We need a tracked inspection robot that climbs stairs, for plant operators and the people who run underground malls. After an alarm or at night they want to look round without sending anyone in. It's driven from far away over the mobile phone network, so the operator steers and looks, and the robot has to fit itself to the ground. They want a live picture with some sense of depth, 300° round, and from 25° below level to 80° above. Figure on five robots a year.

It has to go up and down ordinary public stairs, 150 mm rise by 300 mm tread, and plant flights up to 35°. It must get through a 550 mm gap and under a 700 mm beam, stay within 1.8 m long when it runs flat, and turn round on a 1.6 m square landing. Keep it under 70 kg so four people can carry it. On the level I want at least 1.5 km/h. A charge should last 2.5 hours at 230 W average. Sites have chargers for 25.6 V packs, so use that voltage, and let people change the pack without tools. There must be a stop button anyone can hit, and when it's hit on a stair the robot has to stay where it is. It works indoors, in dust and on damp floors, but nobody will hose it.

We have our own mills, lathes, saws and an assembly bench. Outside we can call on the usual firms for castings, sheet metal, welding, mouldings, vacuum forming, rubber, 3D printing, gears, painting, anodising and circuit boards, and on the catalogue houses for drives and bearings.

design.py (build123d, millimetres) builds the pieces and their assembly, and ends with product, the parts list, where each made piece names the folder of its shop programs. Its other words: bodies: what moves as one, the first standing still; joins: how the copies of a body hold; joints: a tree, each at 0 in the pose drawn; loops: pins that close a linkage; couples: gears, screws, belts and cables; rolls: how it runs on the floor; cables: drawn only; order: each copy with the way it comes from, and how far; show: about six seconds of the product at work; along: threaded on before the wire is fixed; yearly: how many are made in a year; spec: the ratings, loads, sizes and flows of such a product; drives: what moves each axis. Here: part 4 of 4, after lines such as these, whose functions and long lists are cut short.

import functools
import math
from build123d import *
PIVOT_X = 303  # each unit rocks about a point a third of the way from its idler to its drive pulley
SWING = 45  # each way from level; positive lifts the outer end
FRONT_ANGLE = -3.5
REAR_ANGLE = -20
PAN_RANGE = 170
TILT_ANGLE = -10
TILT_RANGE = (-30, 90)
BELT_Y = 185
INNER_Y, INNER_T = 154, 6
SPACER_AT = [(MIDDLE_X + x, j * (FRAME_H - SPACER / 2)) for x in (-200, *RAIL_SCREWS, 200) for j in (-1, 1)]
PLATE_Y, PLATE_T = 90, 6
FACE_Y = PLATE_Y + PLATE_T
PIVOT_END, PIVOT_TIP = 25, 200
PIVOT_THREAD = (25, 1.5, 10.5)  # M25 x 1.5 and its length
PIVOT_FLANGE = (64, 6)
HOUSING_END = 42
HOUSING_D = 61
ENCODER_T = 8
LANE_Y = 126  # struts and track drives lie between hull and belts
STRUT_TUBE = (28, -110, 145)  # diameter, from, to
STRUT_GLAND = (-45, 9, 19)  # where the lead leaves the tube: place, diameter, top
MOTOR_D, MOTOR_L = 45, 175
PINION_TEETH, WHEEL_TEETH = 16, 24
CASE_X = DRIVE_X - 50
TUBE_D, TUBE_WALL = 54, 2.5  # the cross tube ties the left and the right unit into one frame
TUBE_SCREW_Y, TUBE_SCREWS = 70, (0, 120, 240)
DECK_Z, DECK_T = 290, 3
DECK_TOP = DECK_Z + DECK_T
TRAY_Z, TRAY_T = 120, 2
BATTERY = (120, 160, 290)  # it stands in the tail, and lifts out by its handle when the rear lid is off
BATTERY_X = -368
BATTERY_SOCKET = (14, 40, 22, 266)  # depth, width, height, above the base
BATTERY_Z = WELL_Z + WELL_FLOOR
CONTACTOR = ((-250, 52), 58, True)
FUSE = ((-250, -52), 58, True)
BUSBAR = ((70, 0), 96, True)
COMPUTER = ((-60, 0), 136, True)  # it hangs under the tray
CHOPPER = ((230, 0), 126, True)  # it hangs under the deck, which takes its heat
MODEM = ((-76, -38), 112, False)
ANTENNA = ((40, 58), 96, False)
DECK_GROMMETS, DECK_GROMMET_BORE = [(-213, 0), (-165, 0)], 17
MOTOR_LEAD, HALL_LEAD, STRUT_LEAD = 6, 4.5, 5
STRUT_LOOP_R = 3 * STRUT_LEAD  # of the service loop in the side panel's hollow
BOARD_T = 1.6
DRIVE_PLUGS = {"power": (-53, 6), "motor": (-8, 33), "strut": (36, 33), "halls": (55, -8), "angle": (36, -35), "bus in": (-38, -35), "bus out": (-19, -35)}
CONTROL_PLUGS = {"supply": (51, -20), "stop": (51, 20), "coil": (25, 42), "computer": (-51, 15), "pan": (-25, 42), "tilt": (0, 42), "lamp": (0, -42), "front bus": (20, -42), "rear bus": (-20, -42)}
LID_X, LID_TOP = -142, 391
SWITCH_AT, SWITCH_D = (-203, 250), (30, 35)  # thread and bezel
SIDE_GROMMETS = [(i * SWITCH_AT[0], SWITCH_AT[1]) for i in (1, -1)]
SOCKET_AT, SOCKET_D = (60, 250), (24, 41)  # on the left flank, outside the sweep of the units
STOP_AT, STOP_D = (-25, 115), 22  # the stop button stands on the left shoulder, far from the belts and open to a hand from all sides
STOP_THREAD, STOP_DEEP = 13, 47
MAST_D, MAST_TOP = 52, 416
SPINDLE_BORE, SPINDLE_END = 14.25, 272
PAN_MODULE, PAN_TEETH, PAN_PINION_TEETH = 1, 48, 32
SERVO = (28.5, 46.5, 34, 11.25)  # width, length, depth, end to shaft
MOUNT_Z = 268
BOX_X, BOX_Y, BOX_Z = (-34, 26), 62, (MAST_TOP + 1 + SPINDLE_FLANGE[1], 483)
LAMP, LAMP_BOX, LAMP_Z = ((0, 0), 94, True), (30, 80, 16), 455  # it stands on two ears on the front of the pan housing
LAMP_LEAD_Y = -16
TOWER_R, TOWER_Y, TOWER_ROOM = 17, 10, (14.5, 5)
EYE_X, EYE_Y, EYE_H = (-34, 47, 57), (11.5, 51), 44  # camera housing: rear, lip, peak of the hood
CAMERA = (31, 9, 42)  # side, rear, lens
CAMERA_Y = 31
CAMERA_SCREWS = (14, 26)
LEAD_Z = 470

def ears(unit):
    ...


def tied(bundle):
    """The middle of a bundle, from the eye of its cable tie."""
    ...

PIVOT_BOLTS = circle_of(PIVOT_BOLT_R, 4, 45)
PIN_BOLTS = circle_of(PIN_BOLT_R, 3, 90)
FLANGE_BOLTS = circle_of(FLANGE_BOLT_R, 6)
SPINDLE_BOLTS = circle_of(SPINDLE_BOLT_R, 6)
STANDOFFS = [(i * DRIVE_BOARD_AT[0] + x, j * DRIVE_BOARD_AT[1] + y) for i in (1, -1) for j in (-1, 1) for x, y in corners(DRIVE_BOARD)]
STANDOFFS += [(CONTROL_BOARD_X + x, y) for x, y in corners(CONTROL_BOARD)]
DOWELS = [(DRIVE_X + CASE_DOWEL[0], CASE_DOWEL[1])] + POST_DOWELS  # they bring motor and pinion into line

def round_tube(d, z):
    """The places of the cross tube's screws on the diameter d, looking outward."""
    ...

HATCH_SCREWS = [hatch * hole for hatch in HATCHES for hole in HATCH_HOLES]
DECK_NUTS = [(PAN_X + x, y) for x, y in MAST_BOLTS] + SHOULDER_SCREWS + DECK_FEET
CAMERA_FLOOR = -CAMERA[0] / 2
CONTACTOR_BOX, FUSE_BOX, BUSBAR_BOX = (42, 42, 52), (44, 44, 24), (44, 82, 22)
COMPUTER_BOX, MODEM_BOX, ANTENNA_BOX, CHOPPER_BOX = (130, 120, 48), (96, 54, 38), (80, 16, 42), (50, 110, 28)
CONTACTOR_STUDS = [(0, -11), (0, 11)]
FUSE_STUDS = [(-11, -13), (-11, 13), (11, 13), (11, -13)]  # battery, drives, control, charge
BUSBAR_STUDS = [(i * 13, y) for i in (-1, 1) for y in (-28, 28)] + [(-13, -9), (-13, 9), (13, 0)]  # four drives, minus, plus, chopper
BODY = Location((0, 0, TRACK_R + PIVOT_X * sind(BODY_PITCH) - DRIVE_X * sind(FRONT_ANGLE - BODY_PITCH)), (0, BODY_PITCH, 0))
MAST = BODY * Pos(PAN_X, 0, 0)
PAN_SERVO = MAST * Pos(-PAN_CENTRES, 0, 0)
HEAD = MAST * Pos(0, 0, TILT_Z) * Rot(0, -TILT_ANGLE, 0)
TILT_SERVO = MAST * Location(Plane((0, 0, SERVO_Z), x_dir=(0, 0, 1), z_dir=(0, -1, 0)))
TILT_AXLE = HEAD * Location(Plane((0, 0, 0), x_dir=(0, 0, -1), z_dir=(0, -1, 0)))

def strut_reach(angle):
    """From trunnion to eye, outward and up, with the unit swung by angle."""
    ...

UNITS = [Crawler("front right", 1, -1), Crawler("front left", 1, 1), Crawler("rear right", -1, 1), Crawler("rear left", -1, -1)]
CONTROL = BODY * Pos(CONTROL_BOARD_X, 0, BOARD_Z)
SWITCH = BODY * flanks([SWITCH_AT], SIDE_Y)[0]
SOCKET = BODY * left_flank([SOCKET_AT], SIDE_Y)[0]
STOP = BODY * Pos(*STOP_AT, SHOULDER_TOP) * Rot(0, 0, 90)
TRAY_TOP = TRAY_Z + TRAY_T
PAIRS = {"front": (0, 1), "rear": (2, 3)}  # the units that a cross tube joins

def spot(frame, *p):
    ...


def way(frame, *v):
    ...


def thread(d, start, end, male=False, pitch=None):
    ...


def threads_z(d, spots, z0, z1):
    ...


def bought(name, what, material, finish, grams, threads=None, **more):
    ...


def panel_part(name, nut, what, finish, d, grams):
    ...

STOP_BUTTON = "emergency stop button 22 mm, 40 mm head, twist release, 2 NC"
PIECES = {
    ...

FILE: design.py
    **bought("Camera", "colour block camera 12 V, 2 W, with lens", "plastic and glass", "black plastic", 45, [thread(3, (x, 0, CAMERA_FLOOR), (x, 0, CAMERA_FLOOR + 7)) for x in CAMERA_SCREWS]),
    **bought("Lamp", "LED flood lamp 10-32 V, 4 W, 400 lm, beam 120 degrees, on two ears", "aluminium", "dark grey paint", 90),
    **bought("Battery", "LiFePO4 battery pack 25.6 V 25 Ah, 100 A, with protection board, thermistor, handle and shrouded socket", "cells in ABS", "dark grey plastic", 5800),
    **bought("Contactor", "DC contactor 24 V coil, 100 A, with coil suppressor", "PA6 and copper", "black plastic", 190),
    **bought("Main fuse", "fuse holder with an 80 A 32 V MIDI fuse and blade fuses of 5 A and 15 A", "PA6 and copper", "black plastic", 70),
    **bought("Distribution block", "power distribution block, 2 poles, 100 A, four 25 A and one 10 A fused ways", "PA6 and brass", "grey plastic", 130),
    **bought("Brake chopper", "brake chopper for a 24 V bus, cuts in at 30.5 V, with 4.7 ohm 150 W resistor and thermal cut-out", "aluminium", "aluminium", 260),
    **bought("Computer", "fanless embedded computer 12 V, 15 W, two video inputs, CAN", "aluminium", "dark grey paint", 650),
    **bought("Modem", "mobile network modem 12 V, 4 W", "ABS", "white plastic", 170),
    **bought("Antenna", "mobile network blade antenna", "ASA", "white plastic", 40),
    **panel_part("Main switch", "Main switch nut", "latching push switch 30 mm, 24 V 10 A", "black plastic", SWITCH_D[0], 35),
    **panel_part("Charge socket", "Charge socket nut", "charging socket 24 mm, 2 poles, 15 A, with flush cap", "#d8d2d2 plastic", SOCKET_D[0], 30),
    **bought("Emergency stop body", STOP_BUTTON, "PA6", "black plastic", 14, [thread(STOP_D, (0, 0, -STOP_THREAD), (0, 0, -0.5), True, 1.5)]),
    **bought("Emergency stop nut", STOP_BUTTON, "PA6", "grey plastic", 4, [thread(STOP_D, (0, 0, -8), (0, 0, -2), False, 1.5)]),
    **bought("Emergency stop contacts", STOP_BUTTON, "PA6", "grey plastic", 28),
    **bought("Emergency stop head", STOP_BUTTON, "PA6", "red plastic", 14),
}
PIECES["Pivot shaft"]["threads"] = [thread(25, (0, 0, PIVOT_END), (0, 0, PIVOT_END + PIVOT_THREAD[2]), True, PIVOT_THREAD[1])] + threads_z(5, PIVOT_BOLTS, INNER_Y, INNER_Y - PIVOT_FLANGE[1])

# copies on each unit, where there is more than one
COUNT = {"Pivot housing screw": 4, "Pivot flange screw": 4, "Crawler spacer": len(SPACER_AT), "Spacer screw": 2 * len(SPACER_AT), "Flange screw, thread lock": 2 * len(FLANGE_BOLTS),
         "Cover screw": 4, "Motor screw": 4, "Gear case screw": 4, "Dowel": len(DOWELS), "Tube screw, thread lock": len(TUBE_SCREWS), "Trunnion screw, thread lock": 2 * len(PIN_BOLTS),
         **dict.fromkeys(("Pivot bearing outer ring", "Pivot bearing inner ring", "Encoder screw", "Bracket screw", "Post screw, thread lock", "Rail screw", "Cover block", "Fork lock screw",
                          "Idler screw, thread lock", "Idler shim", "Idler bearing inner ring", "Idler bearing outer ring", "Pinion housing screw", "Coupling set screw", "Pulley flange"), 2)}


def numbers(name, *which):
    return [f"{name}-{n}" for n in which]


def first(name, count):
    return numbers(name, *range(1, count + 1))


def of(k, *names):
    """The copies of these pieces on unit k."""
    return [f"{name}-{k * COUNT.get(name, 1) + n + 1}" for name in names for n in range(COUNT.get(name, 1))]


def put(copies, frame=None, direction=None, travel=60, path=None):
    step = {"put": [copies] if isinstance(copies, str) else copies}
    if path:
        step["path"] = [[round(c, 3) for c in (frame * Pos(*move)).position - frame.position] for move in path]
    elif frame is not None:
        step.update({"from": way(frame, *direction), "travel": travel})
    return step


def group(name, *steps):
    return {"group": name, "steps": list(steps)}


PLUS_X, MINUS_X, PLUS_Y, MINUS_Y, PLUS_Z, MINUS_Z = (1, 0, 0), (-1, 0, 0), (0, 1, 0), (0, -1, 0), (0, 0, 1), (0, 0, -1)
BODIES = {"body": ["Right chassis plate-1"]}
JOINS, JOINTS, LOOPS, COUPLES, DRIVES = [], [], [], [], []

for n, (end, (k, _)) in enumerate(PAIRS.items(), 1):
    u = UNITS[k]
    BODIES[f"{end} crawlers"] = [f"Cross tube-{n}"]
    JOINTS.append({"name": f"{end} swing", "type": "hinge", "on": "body", "moves": f"{end} crawlers", "at": spot(u.hull, 0, 0, PLATE_Y), "axis": way(u.fixed, 0, -1, 0), "range": [-SWING - u.angle, SWING - u.angle]})

for k, u in enumerate(UNITS):
    one = lambda name, k=k: of(k, name)[0]
    track, pinion, idler, strut, rod = (f"{u.name} {part}" for part in ("drive pulley", "pinion", "idler", "strut", "strut rod"))
    crawler = f"{u.pair} crawlers"
    BODIES[crawler] += of(k, "Inner crawler plate", "Outer crawler plate", "Crawler spacer", "Spacer screw", "Belt rail", "Rail screw", "Crawler cover", "Cover block", "Cover screw", "Track belt", "Pivot shaft", "Pivot cable sleeve",
                          "Pivot flange screw", "Pivot bearing inner ring", "Pivot spacer", "Swing encoder rotor", "Pivot lock nut", "Strut post", "Strut eye screw", "Post screw, thread lock", "Dowel", "Tension fork",
                          "Fork lock screw", "Jack screw, thread lock", "Idler axle", "Idler screw, thread lock", "Idler shim", "Idler bearing inner ring", "Track motor", "Motor screw", "Pinion housing", "Pinion housing screw",
                          "Pinion bearing outer ring", "Neck bearing outer ring", "Gear case", "Axle cap", "Gear case screw", "Tube screw, thread lock", "Axle bearing outer ring", "Cap bearing outer ring")
    BODIES[track] = of(k, "Drive pulley", "Pulley flange", "Flange screw, thread lock", "Pulley key", "Pulley circlip", "Drive axle", "Axle bearing inner ring", "Cap bearing inner ring", "Cap bearing circlip", "Bevel wheel",
                       "Bevel wheel key", "Axle circlip")
    BODIES[pinion] = of(k, "Pinion shaft", "Bevel pinion", "Pinion spring pin", "Pinion shaft key", "Pinion circlip", "Pinion bearing inner ring", "Neck bearing inner ring", "Slip coupling", "Coupling set screw", "Track motor shaft")
    BODIES[idler] = of(k, "Idler", "Idler bearing outer ring")
    BODIES[strut], BODIES[rod] = of(k, "Swing actuator case"), of(k, "Swing actuator rod")
    for rings, seat in (("Pivot bearing outer ring", "Pivot housing"), ("Idler bearing outer ring", "Idler"), ("Pinion bearing outer ring", "Pinion housing"), ("Neck bearing outer ring", "Pinion housing"),
                        ("Axle bearing outer ring", "Gear case"), ("Cap bearing outer ring", "Axle cap"), ("Pinion bearing inner ring", "Pinion shaft"), ("Neck bearing inner ring", "Pinion shaft"),
                        ("Axle bearing inner ring", "Drive axle"), ("Cap bearing inner ring", "Drive axle"), ("Pinion spring pin", "Pinion shaft"), ("Pinion spring pin", "Bevel pinion")):
        JOINS += [[copy, one(seat), "press"] for copy in of(k, rings)]
    JOINS += [[dowel, one(seat), "press"] for dowel, seat in zip(of(k, "Dowel"), ("Gear case", "Strut post", "Strut post"))]
    for clips, shaft in (("Pinion circlip", "Pinion shaft"), ("Axle circlip", "Drive axle"), ("Cap bearing circlip", "Drive axle"), ("Pulley circlip", "Drive axle")):
        JOINS += [[copy, one(shaft), "snap"] for copy in of(k, clips)]
    for pieces, seat in (("Cover block", "Crawler cover"), ("Pivot cable sleeve", "Pivot shaft")):
        JOINS += [[copy, one(seat), "glue"] for copy in of(k, pieces)]
    lift = way(u.fixed, 0, -1, 0)
    JOINTS += [
        {"name": f"{u.name} track", "type": "hinge", "on": crawler, "moves": track, "at": spot(u.axle, 0, 0, BELT_Y), "axis": [0, 1, 0]},
        {"name": f"{u.name} motor", "type": "hinge", "on": crawler, "moves": pinion, "at": spot(u.line, 0, 0, CASE_X), "axis": way(u.line, 0, 0, -u.side * u.end)},
        {"name": f"{u.name} idler", "type": "hinge", "on": crawler, "moves": idler, "at": spot(u.idler, 0, 0, BELT_Y), "axis": [0, 1, 0]},
        {"name": f"{u.name} trunnion", "type": "hinge", "on": "body", "moves": strut, "at": spot(u.strut, 0, 0, 0), "axis": lift},
        {"name": f"{u.name} stroke", "type": "slide", "on": strut, "moves": rod, "at": spot(u.strut, STRUT_TUBE[2], 0, 0), "axis": way(u.strut, 1, 0, 0),
         "range": [round(math.hypot(*strut_reach(a)) - u.length, 2) for a in (SWING, -SWING)]},
    ]
    LOOPS.append({"between": [rod, crawler], "at": spot(u.rod, 0, 0, 0), "axis": lift})
    COUPLES += [{"follows": f"{u.name} motor", "drive": f"{u.name} track", "ratio": WHEEL_TEETH / PINION_TEETH, "between": [one("Bevel pinion"), one("Bevel wheel")]},
                {"follows": f"{u.name} idler", "drive": f"{u.name} track", "between": [one("Idler"), one("Drive pulley")], "belt": one("Track belt")}]
    # the motor's torque through 1.5 : 1
    DRIVES.append({"joint": f"{u.name} track", "by": of(k, "Track motor", "Track motor shaft"), "rated": 12, "peak": 20, "speed": 400, "brake": True})

DRIVES += [{"joint": f"{end} swing", "by": of(k, "Swing actuator case", "Swing actuator rod"), "rated": 73, "peak": 109, "speed": 15, "brake": True} for end, pair in PAIRS.items() for k in pair]

BODIES["pan head"] = (["Pan spindle-1", "Pan cable sleeve-1", "Pan gear-1", "Gear set screw-1", "Pan housing-1", "Tilt tower-1", "Camera servo-2", "Tilt belt-1"] + first("Pan bearing inner ring", 2) + first("Spindle screw", len(SPINDLE_BOLTS))
                      + first("Pan housing insert", 4) + first("Tower screw", 4) + first("Tilt bush", 2) + numbers("Servo screw", 3, 4)
                      + ["Lamp-1"] + first("Lamp insert", 2) + first("Lamp screw", 2))
BODIES["pan pinion"] = ["Pan pinion-1", "Gear set screw-2", "Camera servo shaft-1"]
BODIES["cameras"] = (["Tilt shaft-1", "Tilt pulley-1", "Pulley set screw-1", "Right camera housing-1", "Left camera housing-1"] + first("Camera hub screw", 2) + first("Camera", 2) + first("Camera screw", 4)
                     + first("Camera window", 2))
BODIES["tilt drive pulley"] = ["Servo pulley-1", "Pulley set screw-2", "Camera servo shaft-2"]
NUT_GROUPS = (ears(BUSBAR), ears(COMPUTER), DECK_NUTS, ears(CHOPPER))
NUTS = iter(first("Clinch nut", sum(map(len, NUT_GROUPS))))
UNDER_TRAY, ON_TRAY, UNDER_DECK, ON_DECK = ([next(NUTS) for _ in spots] for spots in NUT_GROUPS)
JOINS.append(["Pan cable sleeve-1", "Pan spindle-1", "glue"])
JOINS += [[copy, seat, "press"] for copies, seat in ((first("Floor nut", 8) + first("Hatch nut", len(HATCH_SCREWS)), "Floor tray-1"), (UNDER_TRAY + ON_TRAY, "Electronics tray-1"), (UNDER_DECK + ON_DECK, "Upper deck-1"),
                                                     (first("Board standoff", len(STANDOFFS)), "Electronics tray-1"), (numbers("Roof insert", 1, 2), "Front cap-1"), (numbers("Roof insert", 3, 4), "Rear lid-1"),
                                                     (first("Pan housing insert", 4) + first("Lamp insert", 2), "Pan housing-1"), (first("Tilt bush", 2), "Tilt tower-1"), (first("Pan bearing outer ring", 2) + ["Pan stop pin-1"], "Camera post-1"))
          for copy in copies]
JOINS += [["Camera window-1", "Right camera housing-1", "glue"], ["Camera window-2", "Left camera housing-1", "glue"], ["Battery pad-1", "Battery-1", "glue"]]
JOINS += [[copy, seat, "snap"] for copies, seat in ((first("Deck grommet", 2), "Upper deck-1"), (numbers("Side grommet", 1, 3), "Right chassis plate-1"), (numbers("Side grommet", 2, 4), "Left chassis plate-1"),
                                                    (["Blanking plug-1"], "Tail shell-1")) for copy in copies]
JOINTS += [
    {"name": "pan", "type": "hinge", "on": "body", "moves": "pan head", "at": spot(MAST, 0, 0, MAST_TOP), "axis": way(MAST, 0, 0, 1), "range": [-PAN_RANGE, PAN_RANGE]},
    {"name": "pan motor", "type": "hinge", "on": "body", "moves": "pan pinion", "at": spot(PAN_SERVO, 0, 0, MOUNT_Z), "axis": way(MAST, 0, 0, 1)},
    {"name": "tilt", "type": "hinge", "on": "pan head", "moves": "cameras", "at": spot(HEAD, 0, 0, 0), "axis": [0, -1, 0], "range": [a - TILT_ANGLE for a in TILT_RANGE]},
    {"name": "tilt motor", "type": "hinge", "on": "pan head", "moves": "tilt drive pulley", "at": spot(TILT_SERVO, 0, 0, 0), "axis": [0, -1, 0]},
]
COUPLES += [{"follows": "pan motor", "drive": "pan", "ratio": -PAN_TEETH / PAN_PINION_TEETH, "between": ["Pan pinion-1", "Pan gear-1"]},
            {"follows": "tilt motor", "drive": "tilt", "between": ["Servo pulley-1", "Tilt pulley-1"], "belt": "Tilt belt-1"}]
DRIVES += [{"joint": "pan", "by": ["Camera servo-1", "Camera servo shaft-1"], "rated": 0.9, "peak": 1, "speed": 60},
           {"joint": "tilt", "by": ["Camera servo-2", "Camera servo shaft-2"], "rated": 0.6, "peak": 0.7, "speed": 60}]


# ---------------------------------------------------------------- order of assembly
def rings(k, name, n=0):
    return [of(k, f"{name} bearing inner ring")[n], of(k, f"{name} bearing outer ring")[n]]


def crawler_steps(k):
    """One crawler unit, built on the bench."""
    u, n = UNITS[k], UNITS[k].name
    these = lambda *names: of(k, *names)
    outboard = lambda copies, travel=80: put(copies, u.frame, PLUS_Z, travel)
    inboard = lambda copies, travel=80: put(copies, u.frame, MINUS_Z, travel)
    ahead = lambda copies, travel=80: put(copies, u.line, PLUS_Z, travel)
    behind = lambda copies, travel=80: put(copies, u.line, MINUS_Z, travel)
    return group(
        f"{n} unit",
        put(these("Inner crawler plate")),
        inboard(these("Gear case")),
        outboard(these("Dowel")[:1]),
        group(f"{n} axle", put(these("Drive axle")), inboard(rings(k, "Axle"), 170), put(these("Bevel wheel key", "Pulley key"), u.axle, PLUS_X, 30)),
        outboard([f"@{n} axle"], 170),
        group(f"{n} pinion cartridge", put(these("Pinion housing")), group(f"{n} pinion shaft", put(these("Pinion shaft")), behind(rings(k, "Pinion"), 120)), ahead([f"@{n} pinion shaft"], 120),
              behind(rings(k, "Neck")), behind(these("Pinion circlip")), ahead(these("Bevel pinion")), put(these("Pinion spring pin", "Pinion shaft key"), u.line, PLUS_X, 40)),
        behind([f"@{n} pinion cartridge"]),
        behind(these("Pinion housing screw"), 100),
        inboard(these("Bevel wheel"), 130),
        inboard(these("Axle circlip"), 110),
        inboard(these("Axle cap"), 120),
        inboard(these("Gear case screw"), 170),
        inboard(rings(k, "Cap"), 40),
        inboard(these("Cap bearing circlip"), 40),
        group(f"{n} motor on its post", put(these("Strut post")), behind(these("Track motor", "Track motor shaft")), ahead(these("Motor screw")), ahead(these("Slip coupling"))),
        put([f"@{n} motor on its post"], u.frame, path=[(-35, 0, 0), (0, 0, -170)]),
        outboard(these("Dowel")[1:]),
        outboard(these("Post screw, thread lock")),
        put(these("Coupling set screw"), u.line, PLUS_X),
        inboard(these("Pivot shaft")),
        outboard(these("Pivot flange screw")),
        inboard(these("Pivot cable sleeve"), 150),
        group(f"{n} flanged pulley", put(these("Drive pulley")), inboard(these("Pulley flange")[:1]), outboard(these("Pulley flange")[1:]),
              inboard(these("Flange screw, thread lock")[:len(FLANGE_BOLTS)]), outboard(these("Flange screw, thread lock")[len(FLANGE_BOLTS):])),
        outboard([f"@{n} flanged pulley"]),
        outboard(these("Pulley circlip")),
        outboard(these("Crawler spacer")),
        inboard(these("Spacer screw")[:len(SPACER_AT)]),
        group(f"{n} idler wheel", put(these("Idler")), inboard(rings(k, "Idler")), outboard(rings(k, "Idler", 1)), outboard(these("Idler axle")), inboard(these("Idler shim")[:1]), outboard(these("Idler shim")[1:])),
        group(f"{n} tensioner", put(these("Tension fork")), put(these("Jack screw, thread lock"), u.frame, PLUS_X), put([f"@{n} idler wheel"], u.frame, MINUS_X, 120),
              inboard(these("Idler screw, thread lock")[:1]), outboard(these("Idler screw, thread lock")[1:])),
        put([f"@{n} tensioner"], u.frame, MINUS_X, 180),
        outboard(these("Outer crawler plate")),
        outboard(these("Spacer screw")[len(SPACER_AT):] + these("Fork lock screw")[1:]),
        inboard(these("Fork lock screw")[:1]),
        put(these("Belt rail"), u.rail, MINUS_Z),
        put(these("Rail screw"), u.rail, MINUS_Z),
        {"put": these("Track belt"), "in_place": "wound"},  # the endless belt is slipped on from the side with the fork drawn in
        group(f"{n} cover", put(these("Crawler cover")), inboard(these("Cover block"))),
        outboard([f"@{n} cover"]),
        inboard(these("Cover screw"), 140),
    )


def plate_steps(plate, *units):
    """A chassis plate with its pivot housings, brackets and grommets."""
    steps = [put(f"{plate} chassis plate-1"), put(numbers("Side grommet", units[0] + 1, units[1] + 1), UNITS[units[0]].hull, PLUS_Z, 20)]
    for k in units:
        hull = UNITS[k].hull
        steps += [put(of(k, "Pivot housing"), hull, MINUS_Z), put(of(k, "Pivot housing screw"), hull, MINUS_Z), put(rings(k, "Pivot"), hull, MINUS_Z), put(of(k, "Pivot spacer"), hull, PLUS_Z),
                  put(rings(k, "Pivot", 1), hull, PLUS_Z), put(of(k, "Swing encoder stator", "Swing encoder rotor"), hull, MINUS_Z), put(of(k, "Encoder screw"), hull, MINUS_Z),
                  put(of(k, "Trunnion bracket"), hull, PLUS_Z), put(of(k, "Bracket screw"), hull, MINUS_Z)]
    return group(f"{plate} chassis side", *steps)


def strut_steps(k):
    """An actuator goes up into its bracket."""
    u, screws = UNITS[k], of(k, "Trunnion screw, thread lock")
    return [put(of(k, "Swing actuator case", "Swing actuator rod"), u.fixed, path=[(0, 0, -40), (0, u.side * 80, 0)]), put(of(k, "Inner trunnion pin"), u.hull, MINUS_Z, 40), put(of(k, "Outer trunnion pin"), u.hull, PLUS_Z, 40),
            put(screws[:len(PIN_BOLTS)], u.hull, MINUS_Z, 40), put(screws[len(PIN_BOLTS):], u.hull, PLUS_Z, 40)]


def mount_steps(k):
    """A unit slides into its pivot with the actuator's rod run in; the second of a pair enters the cross tube as it does so. Its lock nut goes on through the floor's opening."""
    u = UNITS[k]
    run_in = {of(k, "Swing actuator rod")[0]: [round(-30 * c, 3) for c in way(u.strut, *PLUS_X)]}
    tube = [put(f"Cross tube-{k // 2 + 1}", u.hull, MINUS_Z)] * (k % 2 == 0)
    return [crawler_steps(k), {**put([f"@{u.name} unit"], u.hull, PLUS_Z, 260), "aside": run_in}, put(of(k, "Pivot lock nut"), u.fixed, path=[(0, -u.side * 20, 0), (0, 0, -100)]),
            put(of(k, "Strut eye screw"), u.hull, PLUS_Z, 120), *tube,
            *(put(screw, u.axle * place, PLUS_Z, 20) for screw, place in zip(of(k, "Tube screw, thread lock"), round_tube(TUBE_D, TUBE_SCREW_Y)))]


def hatch_steps(name, direction):
    return [put(f"{name}-{n}", BODY * place, direction, 20) for n, place in enumerate(HATCH_SCREWS, 1)]


def tie_steps(name, where, first_screw):
    return [put(copy, getattr(u, where), PLUS_Z, 20) for k, u in enumerate(UNITS) for copy in (f"{name}-{k + 1}", f"Cable tie screw-{first_screw + k}")]


def both_sides(name, start, end, travel=150):
    """Screws that alternate between the right and the left flank."""
    return [put(numbers(name, *range(start + j, end + 1, 2)), BODY, direction, travel) for j, direction in enumerate((MINUS_Y, PLUS_Y))]


def lowered(copies, travel=350):
    return put(copies, BODY, PLUS_Z, travel)


def camera_steps(n, side, direction):
    return [group(f"{side} camera", put(f"{side} camera housing-1"), put(f"Camera-{n}", HEAD, PLUS_X), put(numbers("Camera screw", 2 * n - 1, 2 * n), HEAD, MINUS_Z), put(f"Camera window-{n}", HEAD, PLUS_X)),
            put([f"@{side} camera"], HEAD, direction), put(f"Camera hub screw-{n}", HEAD, direction)]


ORDER = [
    plate_steps("Right", 0, 2), put(["@Right chassis side"]),
    put(first("Cross member", 7), BODY, PLUS_Y), both_sides("Member screw", 1, 14)[0],
    plate_steps("Left", 1, 3), put(["@Left chassis side"], BODY, PLUS_Y, 100), both_sides("Member screw", 1, 14)[1],
    group("floor", put("Floor tray-1"), *(put(numbers("Floor nut", *range(j, 9, 2)), BODY, way_in, 10) for j, way_in in ((1, PLUS_Y), (2, MINUS_Y))), *hatch_steps("Hatch nut", MINUS_Z)),
    put(["@floor"], BODY, MINUS_Z, 150), *both_sides("Floor screw", 1, 8), put(numbers("Floor end screw", 1, 2), BODY, MINUS_X, 30), put(numbers("Floor end screw", 3, 4), BODY, PLUS_X, 30),
    *tie_steps("Pivot cable tie", "pivot_tie", 1),
    put("Nose pan-1", BODY, PLUS_X, 200), put("Tail pan-1", BODY, MINUS_X, 260), *both_sides("Shell screw, thread lock", 1, 8),
    *(step for k in range(4) for step in strut_steps(k)),
    put("Side skirt-1", BODY, MINUS_Y), put("Side skirt-2", BODY, PLUS_Y), *both_sides("Side screw, thread lock", 1, 4),
    *(step for k in range(4) for step in mount_steps(k)),
    put(first("Pivot hatch", 2), BODY, MINUS_Z), *hatch_steps("Hatch screw", PLUS_Z),
    lowered("Battery well-1"), lowered(first("Well screw, thread lock", 2)),
    group("tray", put("Electronics tray-1"), put(first("Board standoff", len(STANDOFFS)) + UNDER_TRAY, BODY, MINUS_Z, 20), lowered(ON_TRAY, 20), lowered("Distribution block-1", 40), lowered(numbers("Foot screw", 1, 2), 40),
          put("Computer-1", BODY, MINUS_Z), put(numbers("Foot screw", 3, 4), BODY, MINUS_Z)),
    lowered(["@tray"]), lowered(first("Tray screw", 4)), lowered(first("Drive board", 4) + ["Control board-1"]), lowered(first("Board screw", len(STANDOFFS))),
    *tie_steps("Strut cable tie", "strut_tie", 5),
    lowered(numbers("Cross member", 8, 9)), *both_sides("Member screw", 15, 18),
    put("Nose shell-1", BODY, path=[(170, 0, 0), (0, 0, 300)]), *both_sides("Shell screw, thread lock", 9, 12),
    put("Tail shell-1", BODY, path=[(-200, 0, 0), (0, 0, 300)]), *both_sides("Shell screw, thread lock", 13, 16), put("Blanking plug-1", BODY, path=[(0, -12, 0), (0, 0, 300)]),
    group("deck", put("Upper deck-1"), put(UNDER_DECK, BODY, MINUS_Z, 10), lowered(ON_DECK + first("Deck grommet", 2), 20), lowered(["Contactor-1", "Main fuse-1", "Modem-1", "Antenna-1"], 60),
          lowered(numbers("Foot screw", *range(5, 13)), 80), put("Brake chopper-1", BODY, MINUS_Z), put(numbers("Foot screw", 13, 14), BODY, MINUS_Z),
          group("post", put("Camera post-1"), lowered("Pan stop pin-1", 20), put(["Pan bearing inner ring-1", "Pan bearing outer ring-1"], MAST, MINUS_Z), lowered(["Pan bearing inner ring-2", "Pan bearing outer ring-2"], 30),
                lowered("Pan spindle-1", 160), lowered("Pan cable sleeve-1", 160)),
          put(["@post"], MAST, PLUS_Z), put("Pan gear-1", MAST, MINUS_Z), put("Gear set screw-1", MAST, PLUS_X), lowered(first("Camera post screw", 3), 100),
          group("pan drive", put("Servo mount-1"), put(["Camera servo-1", "Camera servo shaft-1"], MAST, MINUS_Z), lowered(first("Servo screw", 2), 40), lowered("Pan pinion-1", 40), put("Gear set screw-2", MAST, PLUS_X)),
          put(["@pan drive"], MAST, MINUS_Z), lowered(first("Servo mount screw, thread lock", 2), 100),
          group("pan box", put("Pan housing-1"), lowered(first("Pan housing insert", 4), 20), put(first("Lamp insert", 2), MAST, PLUS_X, 20), put("Lamp-1", MAST, PLUS_X),
                put(first("Lamp screw", 2), MAST, PLUS_X)), lowered(["@pan box"], 40), lowered(first("Spindle screw", len(SPINDLE_BOLTS)), 80),
          group("tower", put("Tilt tower-1"), put("Tilt bush-1", MAST, MINUS_Y), put("Tilt bush-2", MAST, PLUS_Y), put("Tilt pulley-1", MAST, MINUS_Z, 110), put("Tilt shaft-1", MAST, PLUS_Y),
                put("Pulley set screw-1", TILT_AXLE, PLUS_X, 100), put("Servo pulley-1", MAST, MINUS_Y, 80),
                {"put": ["Tilt belt-1"], "in_place": "threaded"},  # it goes up into the tower on the tilt pulley, and the servo's pulley is hung in its loop
                put(["Camera servo-2", "Camera servo shaft-2"], MAST, PLUS_Y, 80), put(numbers("Servo screw", 3, 4), MAST, MINUS_Y, 80), put("Pulley set screw-2", MAST, MINUS_Z)),
          lowered(["@tower"], 80), lowered(first("Tower screw", 4), 80),
          *camera_steps(1, "Right", MINUS_Y), *camera_steps(2, "Left", PLUS_Y)),
    lowered(["@deck"], 150), lowered(first("Deck screw", 4)),
    group("switch panel", put("Right side panel-1"), put("Main switch-1", SWITCH, PLUS_Z), put("Main switch nut-1", SWITCH, MINUS_Z)),
    group("socket panel", put("Left side panel-1"), put("Charge socket-1", SOCKET, PLUS_Z), put("Charge socket nut-1", SOCKET, MINUS_Z)),
    lowered(["@switch panel"]), lowered(["@socket panel"]), *both_sides("Side screw, thread lock", 5, 12),
    group("stop shoulder", put("Left shoulder-1"), put(["Emergency stop body-1", "Emergency stop head-1"], STOP, PLUS_Z), put("Emergency stop nut-1", STOP, MINUS_Z), put("Emergency stop contacts-1", STOP, MINUS_Z)),
    lowered("Right shoulder-1"), lowered(["@stop shoulder"]), lowered(first("Shoulder foot screw", 4)),
    group("cap", put("Front cap-1"), *both_sides("Roof insert", 1, 2, 20)), lowered(["@cap"]), *both_sides("Shell screw, thread lock", 17, 18),
    lowered("Battery-1"), lowered("Battery pad-1", 60),
    group("lid", put("Rear lid-1"), *both_sides("Roof insert", 3, 4, 20)), lowered(["@lid"]), *both_sides("Lid thumb screw", 1, 2),
]


# ---------------------------------------------------------------- cables
# Rails
#   battery 25.6 V, 100 A: its plug, main fuse (80 A), contactor, distribution block; minus straight to the block (10 mm2). All drives at their peak draw 75 A, and 78 A with the two rails below.
#   drives 25.6 V, 25 A a way: block to each drive board's "power" plug (2 x 2.5 mm2), 18.8 A at the peak. It feeds the bridges and nothing else.
#   brake chopper: on the block behind the contactor. It burns up to 200 W from 30.5 V on, when the pack is full or cut off on a descent.
#   control 25.6 V, 5 A: blade fuse, main switch, control board's "supply" plug, and back to the block's minus. The board makes 12 V, 3 A (computer, modem, cameras, servos) and 3.3 V.
#   run 25.6 V, 2 A: from that plug through a fuse and the stop button to the bus leads. It alone feeds the brakes, gate drivers and controllers of the drive boards, 1.3 A.
#   charge 29.2 V, 10 A: socket to the 15 A blade fuse and to the block's minus; the pack's own board protects the cells.
# Loads
#   track motor, 7.8 A rated and 12.8 A peak: three half bridges of its drive board, "motor" plug (MR30, 12 x 5.3), through the hollow pivot.
#   its brake, Hall sensors and encoder: low-side switch and inputs of that board, "halls" plug (JST GH, 12.5 x 4.2), through the hollow pivot.
#   swing actuator, 6 A peak: two half bridges of that board, "strut" plug, through a grommet in the chassis plate. Outside it the lead has 210 mm in a service loop, and needs 160 with the unit right up.
#   swing encoder: 5 V and two RS-422 pairs from that board's "angle" plug.
#   stop button: "stop" plug of the control board (Micro-Fit, the only one of its kind). One contact breaks the run rail and the other the contactor's coil, so that the brakes close and the gates go dead even while the motors generate. Video and lamp stay on.
#   pan and tilt servos: 12 V and RS-485 from the control board (JST PH); the tilt servo's lead rises through the pan spindle.
#   lamp, 0.2 A: the control rail's 25.6 V, switched by the control board, "lamp" plug (JST PH), through the pan spindle.
#   cameras: 12 V and video from the computer, through the pan spindle. The modem hangs on the computer, and the antenna on the modem.
#   drive boards: CAN and the run rail from the control board (JST XH), in two chains.
def via(body, frame, point, heading):
    return [body, spot(frame, *point), way(frame, *heading)]


def fixed(point, heading, frame=BODY):
    return via("body", frame, point, heading)


def plug(board, plugs, name, heading=MINUS_Z):
    return fixed((*plugs[name], BOARD_T + 1.5), heading, board)


def stud(unit, studs, n, box, z, heading=MINUS_Z):
    return fixed((unit[0][0] + studs[n][0], unit[0][1] + studs[n][1], z + box[2] + 8), heading)


def cable(d, *through, colour="black"):
    return {"d": d, "finish": f"{colour} rubber", "through": list(through)}


def arch(d, start, end, rise, colour="black"):
    """A jumper from one upright plug or stud to another."""
    a, b = Vector(start[1]), Vector(end[1])
    top = (a + b) / 2 + Vector(way(BODY, *PLUS_Z)) * rise
    return cable(d, start, ["body", [round(c, 3) for c in top], [round(c, 5) for c in (b - a).normalized()]], end, colour=colour)


control = functools.partial(plug, CONTROL, CONTROL_PLUGS)
battery_plus, battery_minus = (fixed((BATTERY_X + BATTERY[0] / 2 + BATTERY_SOCKET[0], y, BATTERY_Z + BATTERY_SOCKET[3]), PLUS_X) for y in (-9, 9))
fuse = lambda n, heading=MINUS_Z: stud(FUSE, FUSE_STUDS, n, FUSE_BOX, DECK_TOP, heading)
contactor = lambda n, heading=MINUS_Z: stud(CONTACTOR, CONTACTOR_STUDS, n, CONTACTOR_BOX, DECK_TOP, heading)
busbar = lambda n, heading=MINUS_Z: stud(BUSBAR, BUSBAR_STUDS, n, BUSBAR_BOX, TRAY_TOP, heading)
deck_way = lambda n, dx, dy, heading=MINUS_Z: fixed((DECK_GROMMETS[n][0] + dx, DECK_GROMMETS[n][1] + dy, DECK_Z), heading)
switch_way = lambda dx, heading: fixed((SWITCH_AT[0] + dx, -FACE_Y, SWITCH_AT[1] - 2), heading)


def to_computer(y):
    """Down through the tray and into the computer's front."""
    front = COMPUTER[0][0] + COMPUTER_BOX[0] / 2
    return fixed((front + 27, y, TRAY_TOP), MINUS_Z), fixed((front, y, TRAY_Z - COMPUTER_BOX[2] / 2), MINUS_X)


CABLES = [
    cable(6, battery_plus, fixed((-277, -34, 352), (0.3, -1, 0.3)), fuse(0), colour="red"),
    cable(6, fuse(1, PLUS_Z), fixed((-256, 5, 376), PLUS_Y), contactor(0), colour="red"),
    cable(6, contactor(1, PLUS_Z), fixed((-230, 52, 376), (1, -0.7, 0)), fixed((-213, 14, 335), (0, -0.4, -1)), deck_way(0, 0, 3.5), fixed((-170, 9, 236), PLUS_X), fixed((-20, 12, 214), PLUS_X), busbar(5), colour="red"),
    cable(6, battery_minus, fixed((-245, 0, 326), PLUS_X), deck_way(0, 0, -3.5), fixed((-170, -9, 236), PLUS_X), fixed((-20, -12, 214), PLUS_X), busbar(4)),
    cable(4, fuse(2, PLUS_Z), fixed((-200, -20, 350), (1, 0.4, 0)), deck_way(1, -3.5, -2.5), fixed((-185, -45, 254), (-0.6, -1, 0)), switch_way(2.2, MINUS_Y), fixed((0, 0, -30), PLUS_Z, SWITCH), colour="red"),
    cable(4, fixed((0, 6, -30), MINUS_Z, SWITCH), switch_way(-2.2, PLUS_Y), fixed((-150, -45, 222), PLUS_X), fixed((-40, -22, 200), PLUS_X), control("supply"), colour="red"),
    arch(4, busbar(4, PLUS_Z), fixed((CONTROL_PLUGS["supply"][0], CONTROL_PLUGS["supply"][1] + 3, BOARD_T + 1.5), MINUS_Z, CONTROL), 45),
    cable(5, busbar(6, PLUS_Z), fixed((130, 0, 250), (1, 0, 0.5)), fixed((CHOPPER[0][0] - CHOPPER_BOX[0] / 2, 0, DECK_Z - 21), PLUS_X), colour="red"),
    cable(4.5, control("stop", PLUS_Z), fixed((-18, PLATE_Y, 240), (-0.2, 1, 0.6)), fixed((0, 0, -STOP_DEEP), PLUS_Z, STOP)),
    cable(3.5, control("coil", PLUS_Z), fixed((-110, 28, 246), MINUS_X), deck_way(1, -3.5, 2.5, PLUS_Z), fixed((-195, 32, 322), (-1, 0.8, 0)), fixed((CONTACTOR[0][0] + CONTACTOR_BOX[0] / 2, CONTACTOR[0][1], DECK_TOP + 24), MINUS_X)),
    cable(4, fixed((0, 0, -30), MINUS_Z, SOCKET), fixed((20, 60, 252), MINUS_X), fixed((-110, 45, 258), (-1, -0.4, 0)), deck_way(1, 3, 2.5, PLUS_Z), fixed((-200, -40, 362), (-1, -0.8, 0)), fuse(3), colour="red"),
    cable(4, fixed((0, 6, -30), MINUS_Z, SOCKET), fixed((62, 50, 236), (0, -1, -0.4)), busbar(4)),
    cable(5, control("computer", PLUS_Z), fixed((-35, 30, 190), PLUS_X), *to_computer(24)),
    cable(4, fixed((MODEM[0][0] - MODEM_BOX[0] / 2, MODEM[0][1], DECK_TOP + 20), MINUS_X), fixed((LID_X - 5, MODEM[0][1], DECK_TOP + 20), MINUS_X), fixed((-162, -20, DECK_TOP + 20), PLUS_Y), deck_way(1, 3, -2.5),
          fixed((-100, -28, 226), PLUS_X), fixed((5, -28, 205), (1, 0, -0.6)), *to_computer(-24)),
    cable(3, fixed((MODEM[0][0] + 20, MODEM[0][1] + MODEM_BOX[1] / 2, DECK_TOP + 18), PLUS_Y), fixed((ANTENNA[0][0] - ANTENNA_BOX[0] / 2, ANTENNA[0][1], DECK_TOP + 18), PLUS_X)),
    cable(3, control("pan", PLUS_Z), fixed((-20, 0, MOUNT_Z - SERVO[2]), PLUS_Z, PAN_SERVO)),
    cable(3, control("tilt", PLUS_Z), fixed((3.5, 0, 235), PLUS_Z, MAST), fixed((3.5, 0, SPINDLE_END), PLUS_Z, MAST), via("pan head", MAST, (3.5, 0, BOX_Z[0] + 4), PLUS_Z), via("pan head", MAST, (3.5, TOWER_Y, 438), PLUS_Y)),
    cable(2.5, control("lamp", PLUS_Z), fixed((2, -3.8, 235), PLUS_Z, MAST), fixed((2, -3.8, SPINDLE_END), PLUS_Z, MAST), via("pan head", MAST, (2, -3.8, BOX_Z[0] + 4), PLUS_Z),
          via("pan head", MAST, (BOX_X[1], LAMP_LEAD_Y, LAMP_Z), PLUS_X)),
]
for j in (-1, 1):
    CABLES.append(cable(3, via("cameras", HEAD, (CAMERA[1], j * CAMERA_Y, 11), MINUS_X), via("cameras", HEAD, (EYE_X[0] - 3, j * CAMERA_Y, 11), MINUS_X), via("pan head", MAST, (-72, j * CAMERA_Y, 508), MINUS_Z),
                        via("pan head", MAST, (BOX_X[0] - 2, j * CAMERA_Y, LEAD_Z), PLUS_X), via("pan head", MAST, (-23, j * 20, 465), (0, -j, -0.5)), via("pan head", MAST, (-17, j * 2, 444), (1, 0, -1)),
                        via("pan head", MAST, (-2, j * 3, BOX_Z[0] + 2), MINUS_Z), fixed((-2, j * 3, SPINDLE_END), MINUS_Z, MAST), *to_computer(j * 3), colour="grey"))
for k, u in enumerate(UNITS):
    board, crawler, s = functools.partial(plug, u.board, DRIVE_PLUGS), f"{u.pair} crawlers", u.side
    bundle = Vector(tied(MOTOR_LEAD + HALL_LEAD))
    for d, aside, tied_aside, name, top in ((MOTOR_LEAD, 2.8, HALL_LEAD / 2, "motor", 205), (HALL_LEAD, -3.2, -MOTOR_LEAD / 2, "halls", 185)):
        CABLES.append(cable(d, via(crawler, u.swung, (66, s * (LANE_Y + MOTOR_D / 2 - 3), aside), (0, s, 0)), via(crawler, u.swung, (30, s * 177, aside), MINUS_X), via(crawler, u.swung, (0, s * 148, aside), (0, -s, 0)),
                            via(crawler, u.swung, (0, s * 110, aside), (0, -s, 0)), fixed((aside, s * PIVOT_END, 0), (0, -s, 0), u.fixed), fixed((aside - 5, s * 5, 22), (-0.3, 0, 1), u.fixed),
                            fixed((aside - 12, s * 28, 56), (0, s, 1), u.fixed), ["body", spot(u.pivot_tie, *(bundle + (0, 0, tied_aside))), way(BODY, *PLUS_Z)], fixed((-45, s * 35, top), MINUS_X, u.fixed), board(name)))
    side_x, side_z, r = SIDE_GROMMETS[1][0] - PIVOT_X, SWITCH_AT[1] + 2.4, STRUT_LOOP_R
    service_loop = [fixed((side_x - back * r, s * (FACE_Y + r), side_z + up * r), heading, u.fixed) for back, up, heading in ((2, 1, PLUS_Z), (1, 2, PLUS_X), (0, 1, MINUS_Z))]
    CABLES += [
        cable(3.5, fixed((-8, s * (HOUSING_END - ENCODER_T / 2), HOUSING_D / 2 - 1), PLUS_Z, u.fixed), fixed((-5, s * 42, 120), PLUS_Z, u.fixed), fixed((-50, s * 50, 172), MINUS_X, u.fixed), board("angle")),
        cable(STRUT_LEAD, via(f"{u.name} strut", u.strut, (STRUT_GLAND[0], 0, STRUT_GLAND[2]), PLUS_Z), *service_loop, fixed((side_x, s * FACE_Y, side_z), (0, -s, 0), u.fixed),
              fixed((side_x - 26, s * 72, 244), MINUS_X, u.fixed), ["body", spot(u.strut_tie, *tied(STRUT_LEAD)), way(BODY, *MINUS_Z)], board("strut")),
        arch(6, busbar((2, 3, 0, 1)[k], PLUS_Z), board("power"), 55, "red"),
    ]
for name, a, b in (("front bus", 0, 1), ("rear bus", 2, 3)):
    CABLES += [arch(4, control(name, PLUS_Z), plug(UNITS[a].board, DRIVE_PLUGS, "bus in"), 50, "grey"),
               arch(4, plug(UNITS[a].board, DRIVE_PLUGS, "bus out", PLUS_Z), plug(UNITS[b].board, DRIVE_PLUGS, "bus in"), 45, "grey")]


def swings(front, rear):
    """Joint values that set the two pairs to these angles on the body."""
    return {"front swing": front - FRONT_ANGLE, "rear swing": rear - REAR_ANGLE}


product = {
    "name": "Tracked stair-climbing inspection robot",
    "yearly": 5,
    "pieces": PIECES,
    "bodies": BODIES,
    "joins": JOINS,
    "joints": JOINTS,
    "loops": LOOPS,
    "couples": COUPLES,
    "drives": DRIVES,
    "rolls": {"along": [1, 0, 0], "wheels": [[f"{u.name} track", *of(k, "Drive pulley", "Pulley flange")] for k, u in enumerate(UNITS)]},
    "order": ORDER,
    "cables": CABLES,
    "show": [
        {"move": {"roll": 300, "pan": 90, "tilt": 30}, "seconds": 1.5},
        {"move": {**swings(21, REAR_ANGLE), "pan": -90, "tilt": -15}, "seconds": 2},
        {"move": {**swings(FRONT_ANGLE, 26), "roll": 600, "pan": 0, "tilt": 60}, "seconds": 1.5},
        {"move": {**swings(FRONT_ANGLE, REAR_ANGLE), "roll": 800, "tilt": 0}, "seconds": 1.5},
    ],
    "spec": {"grams": 55000, "volts": 25.6, "watts": 230, "run_hours": 2.5},
}
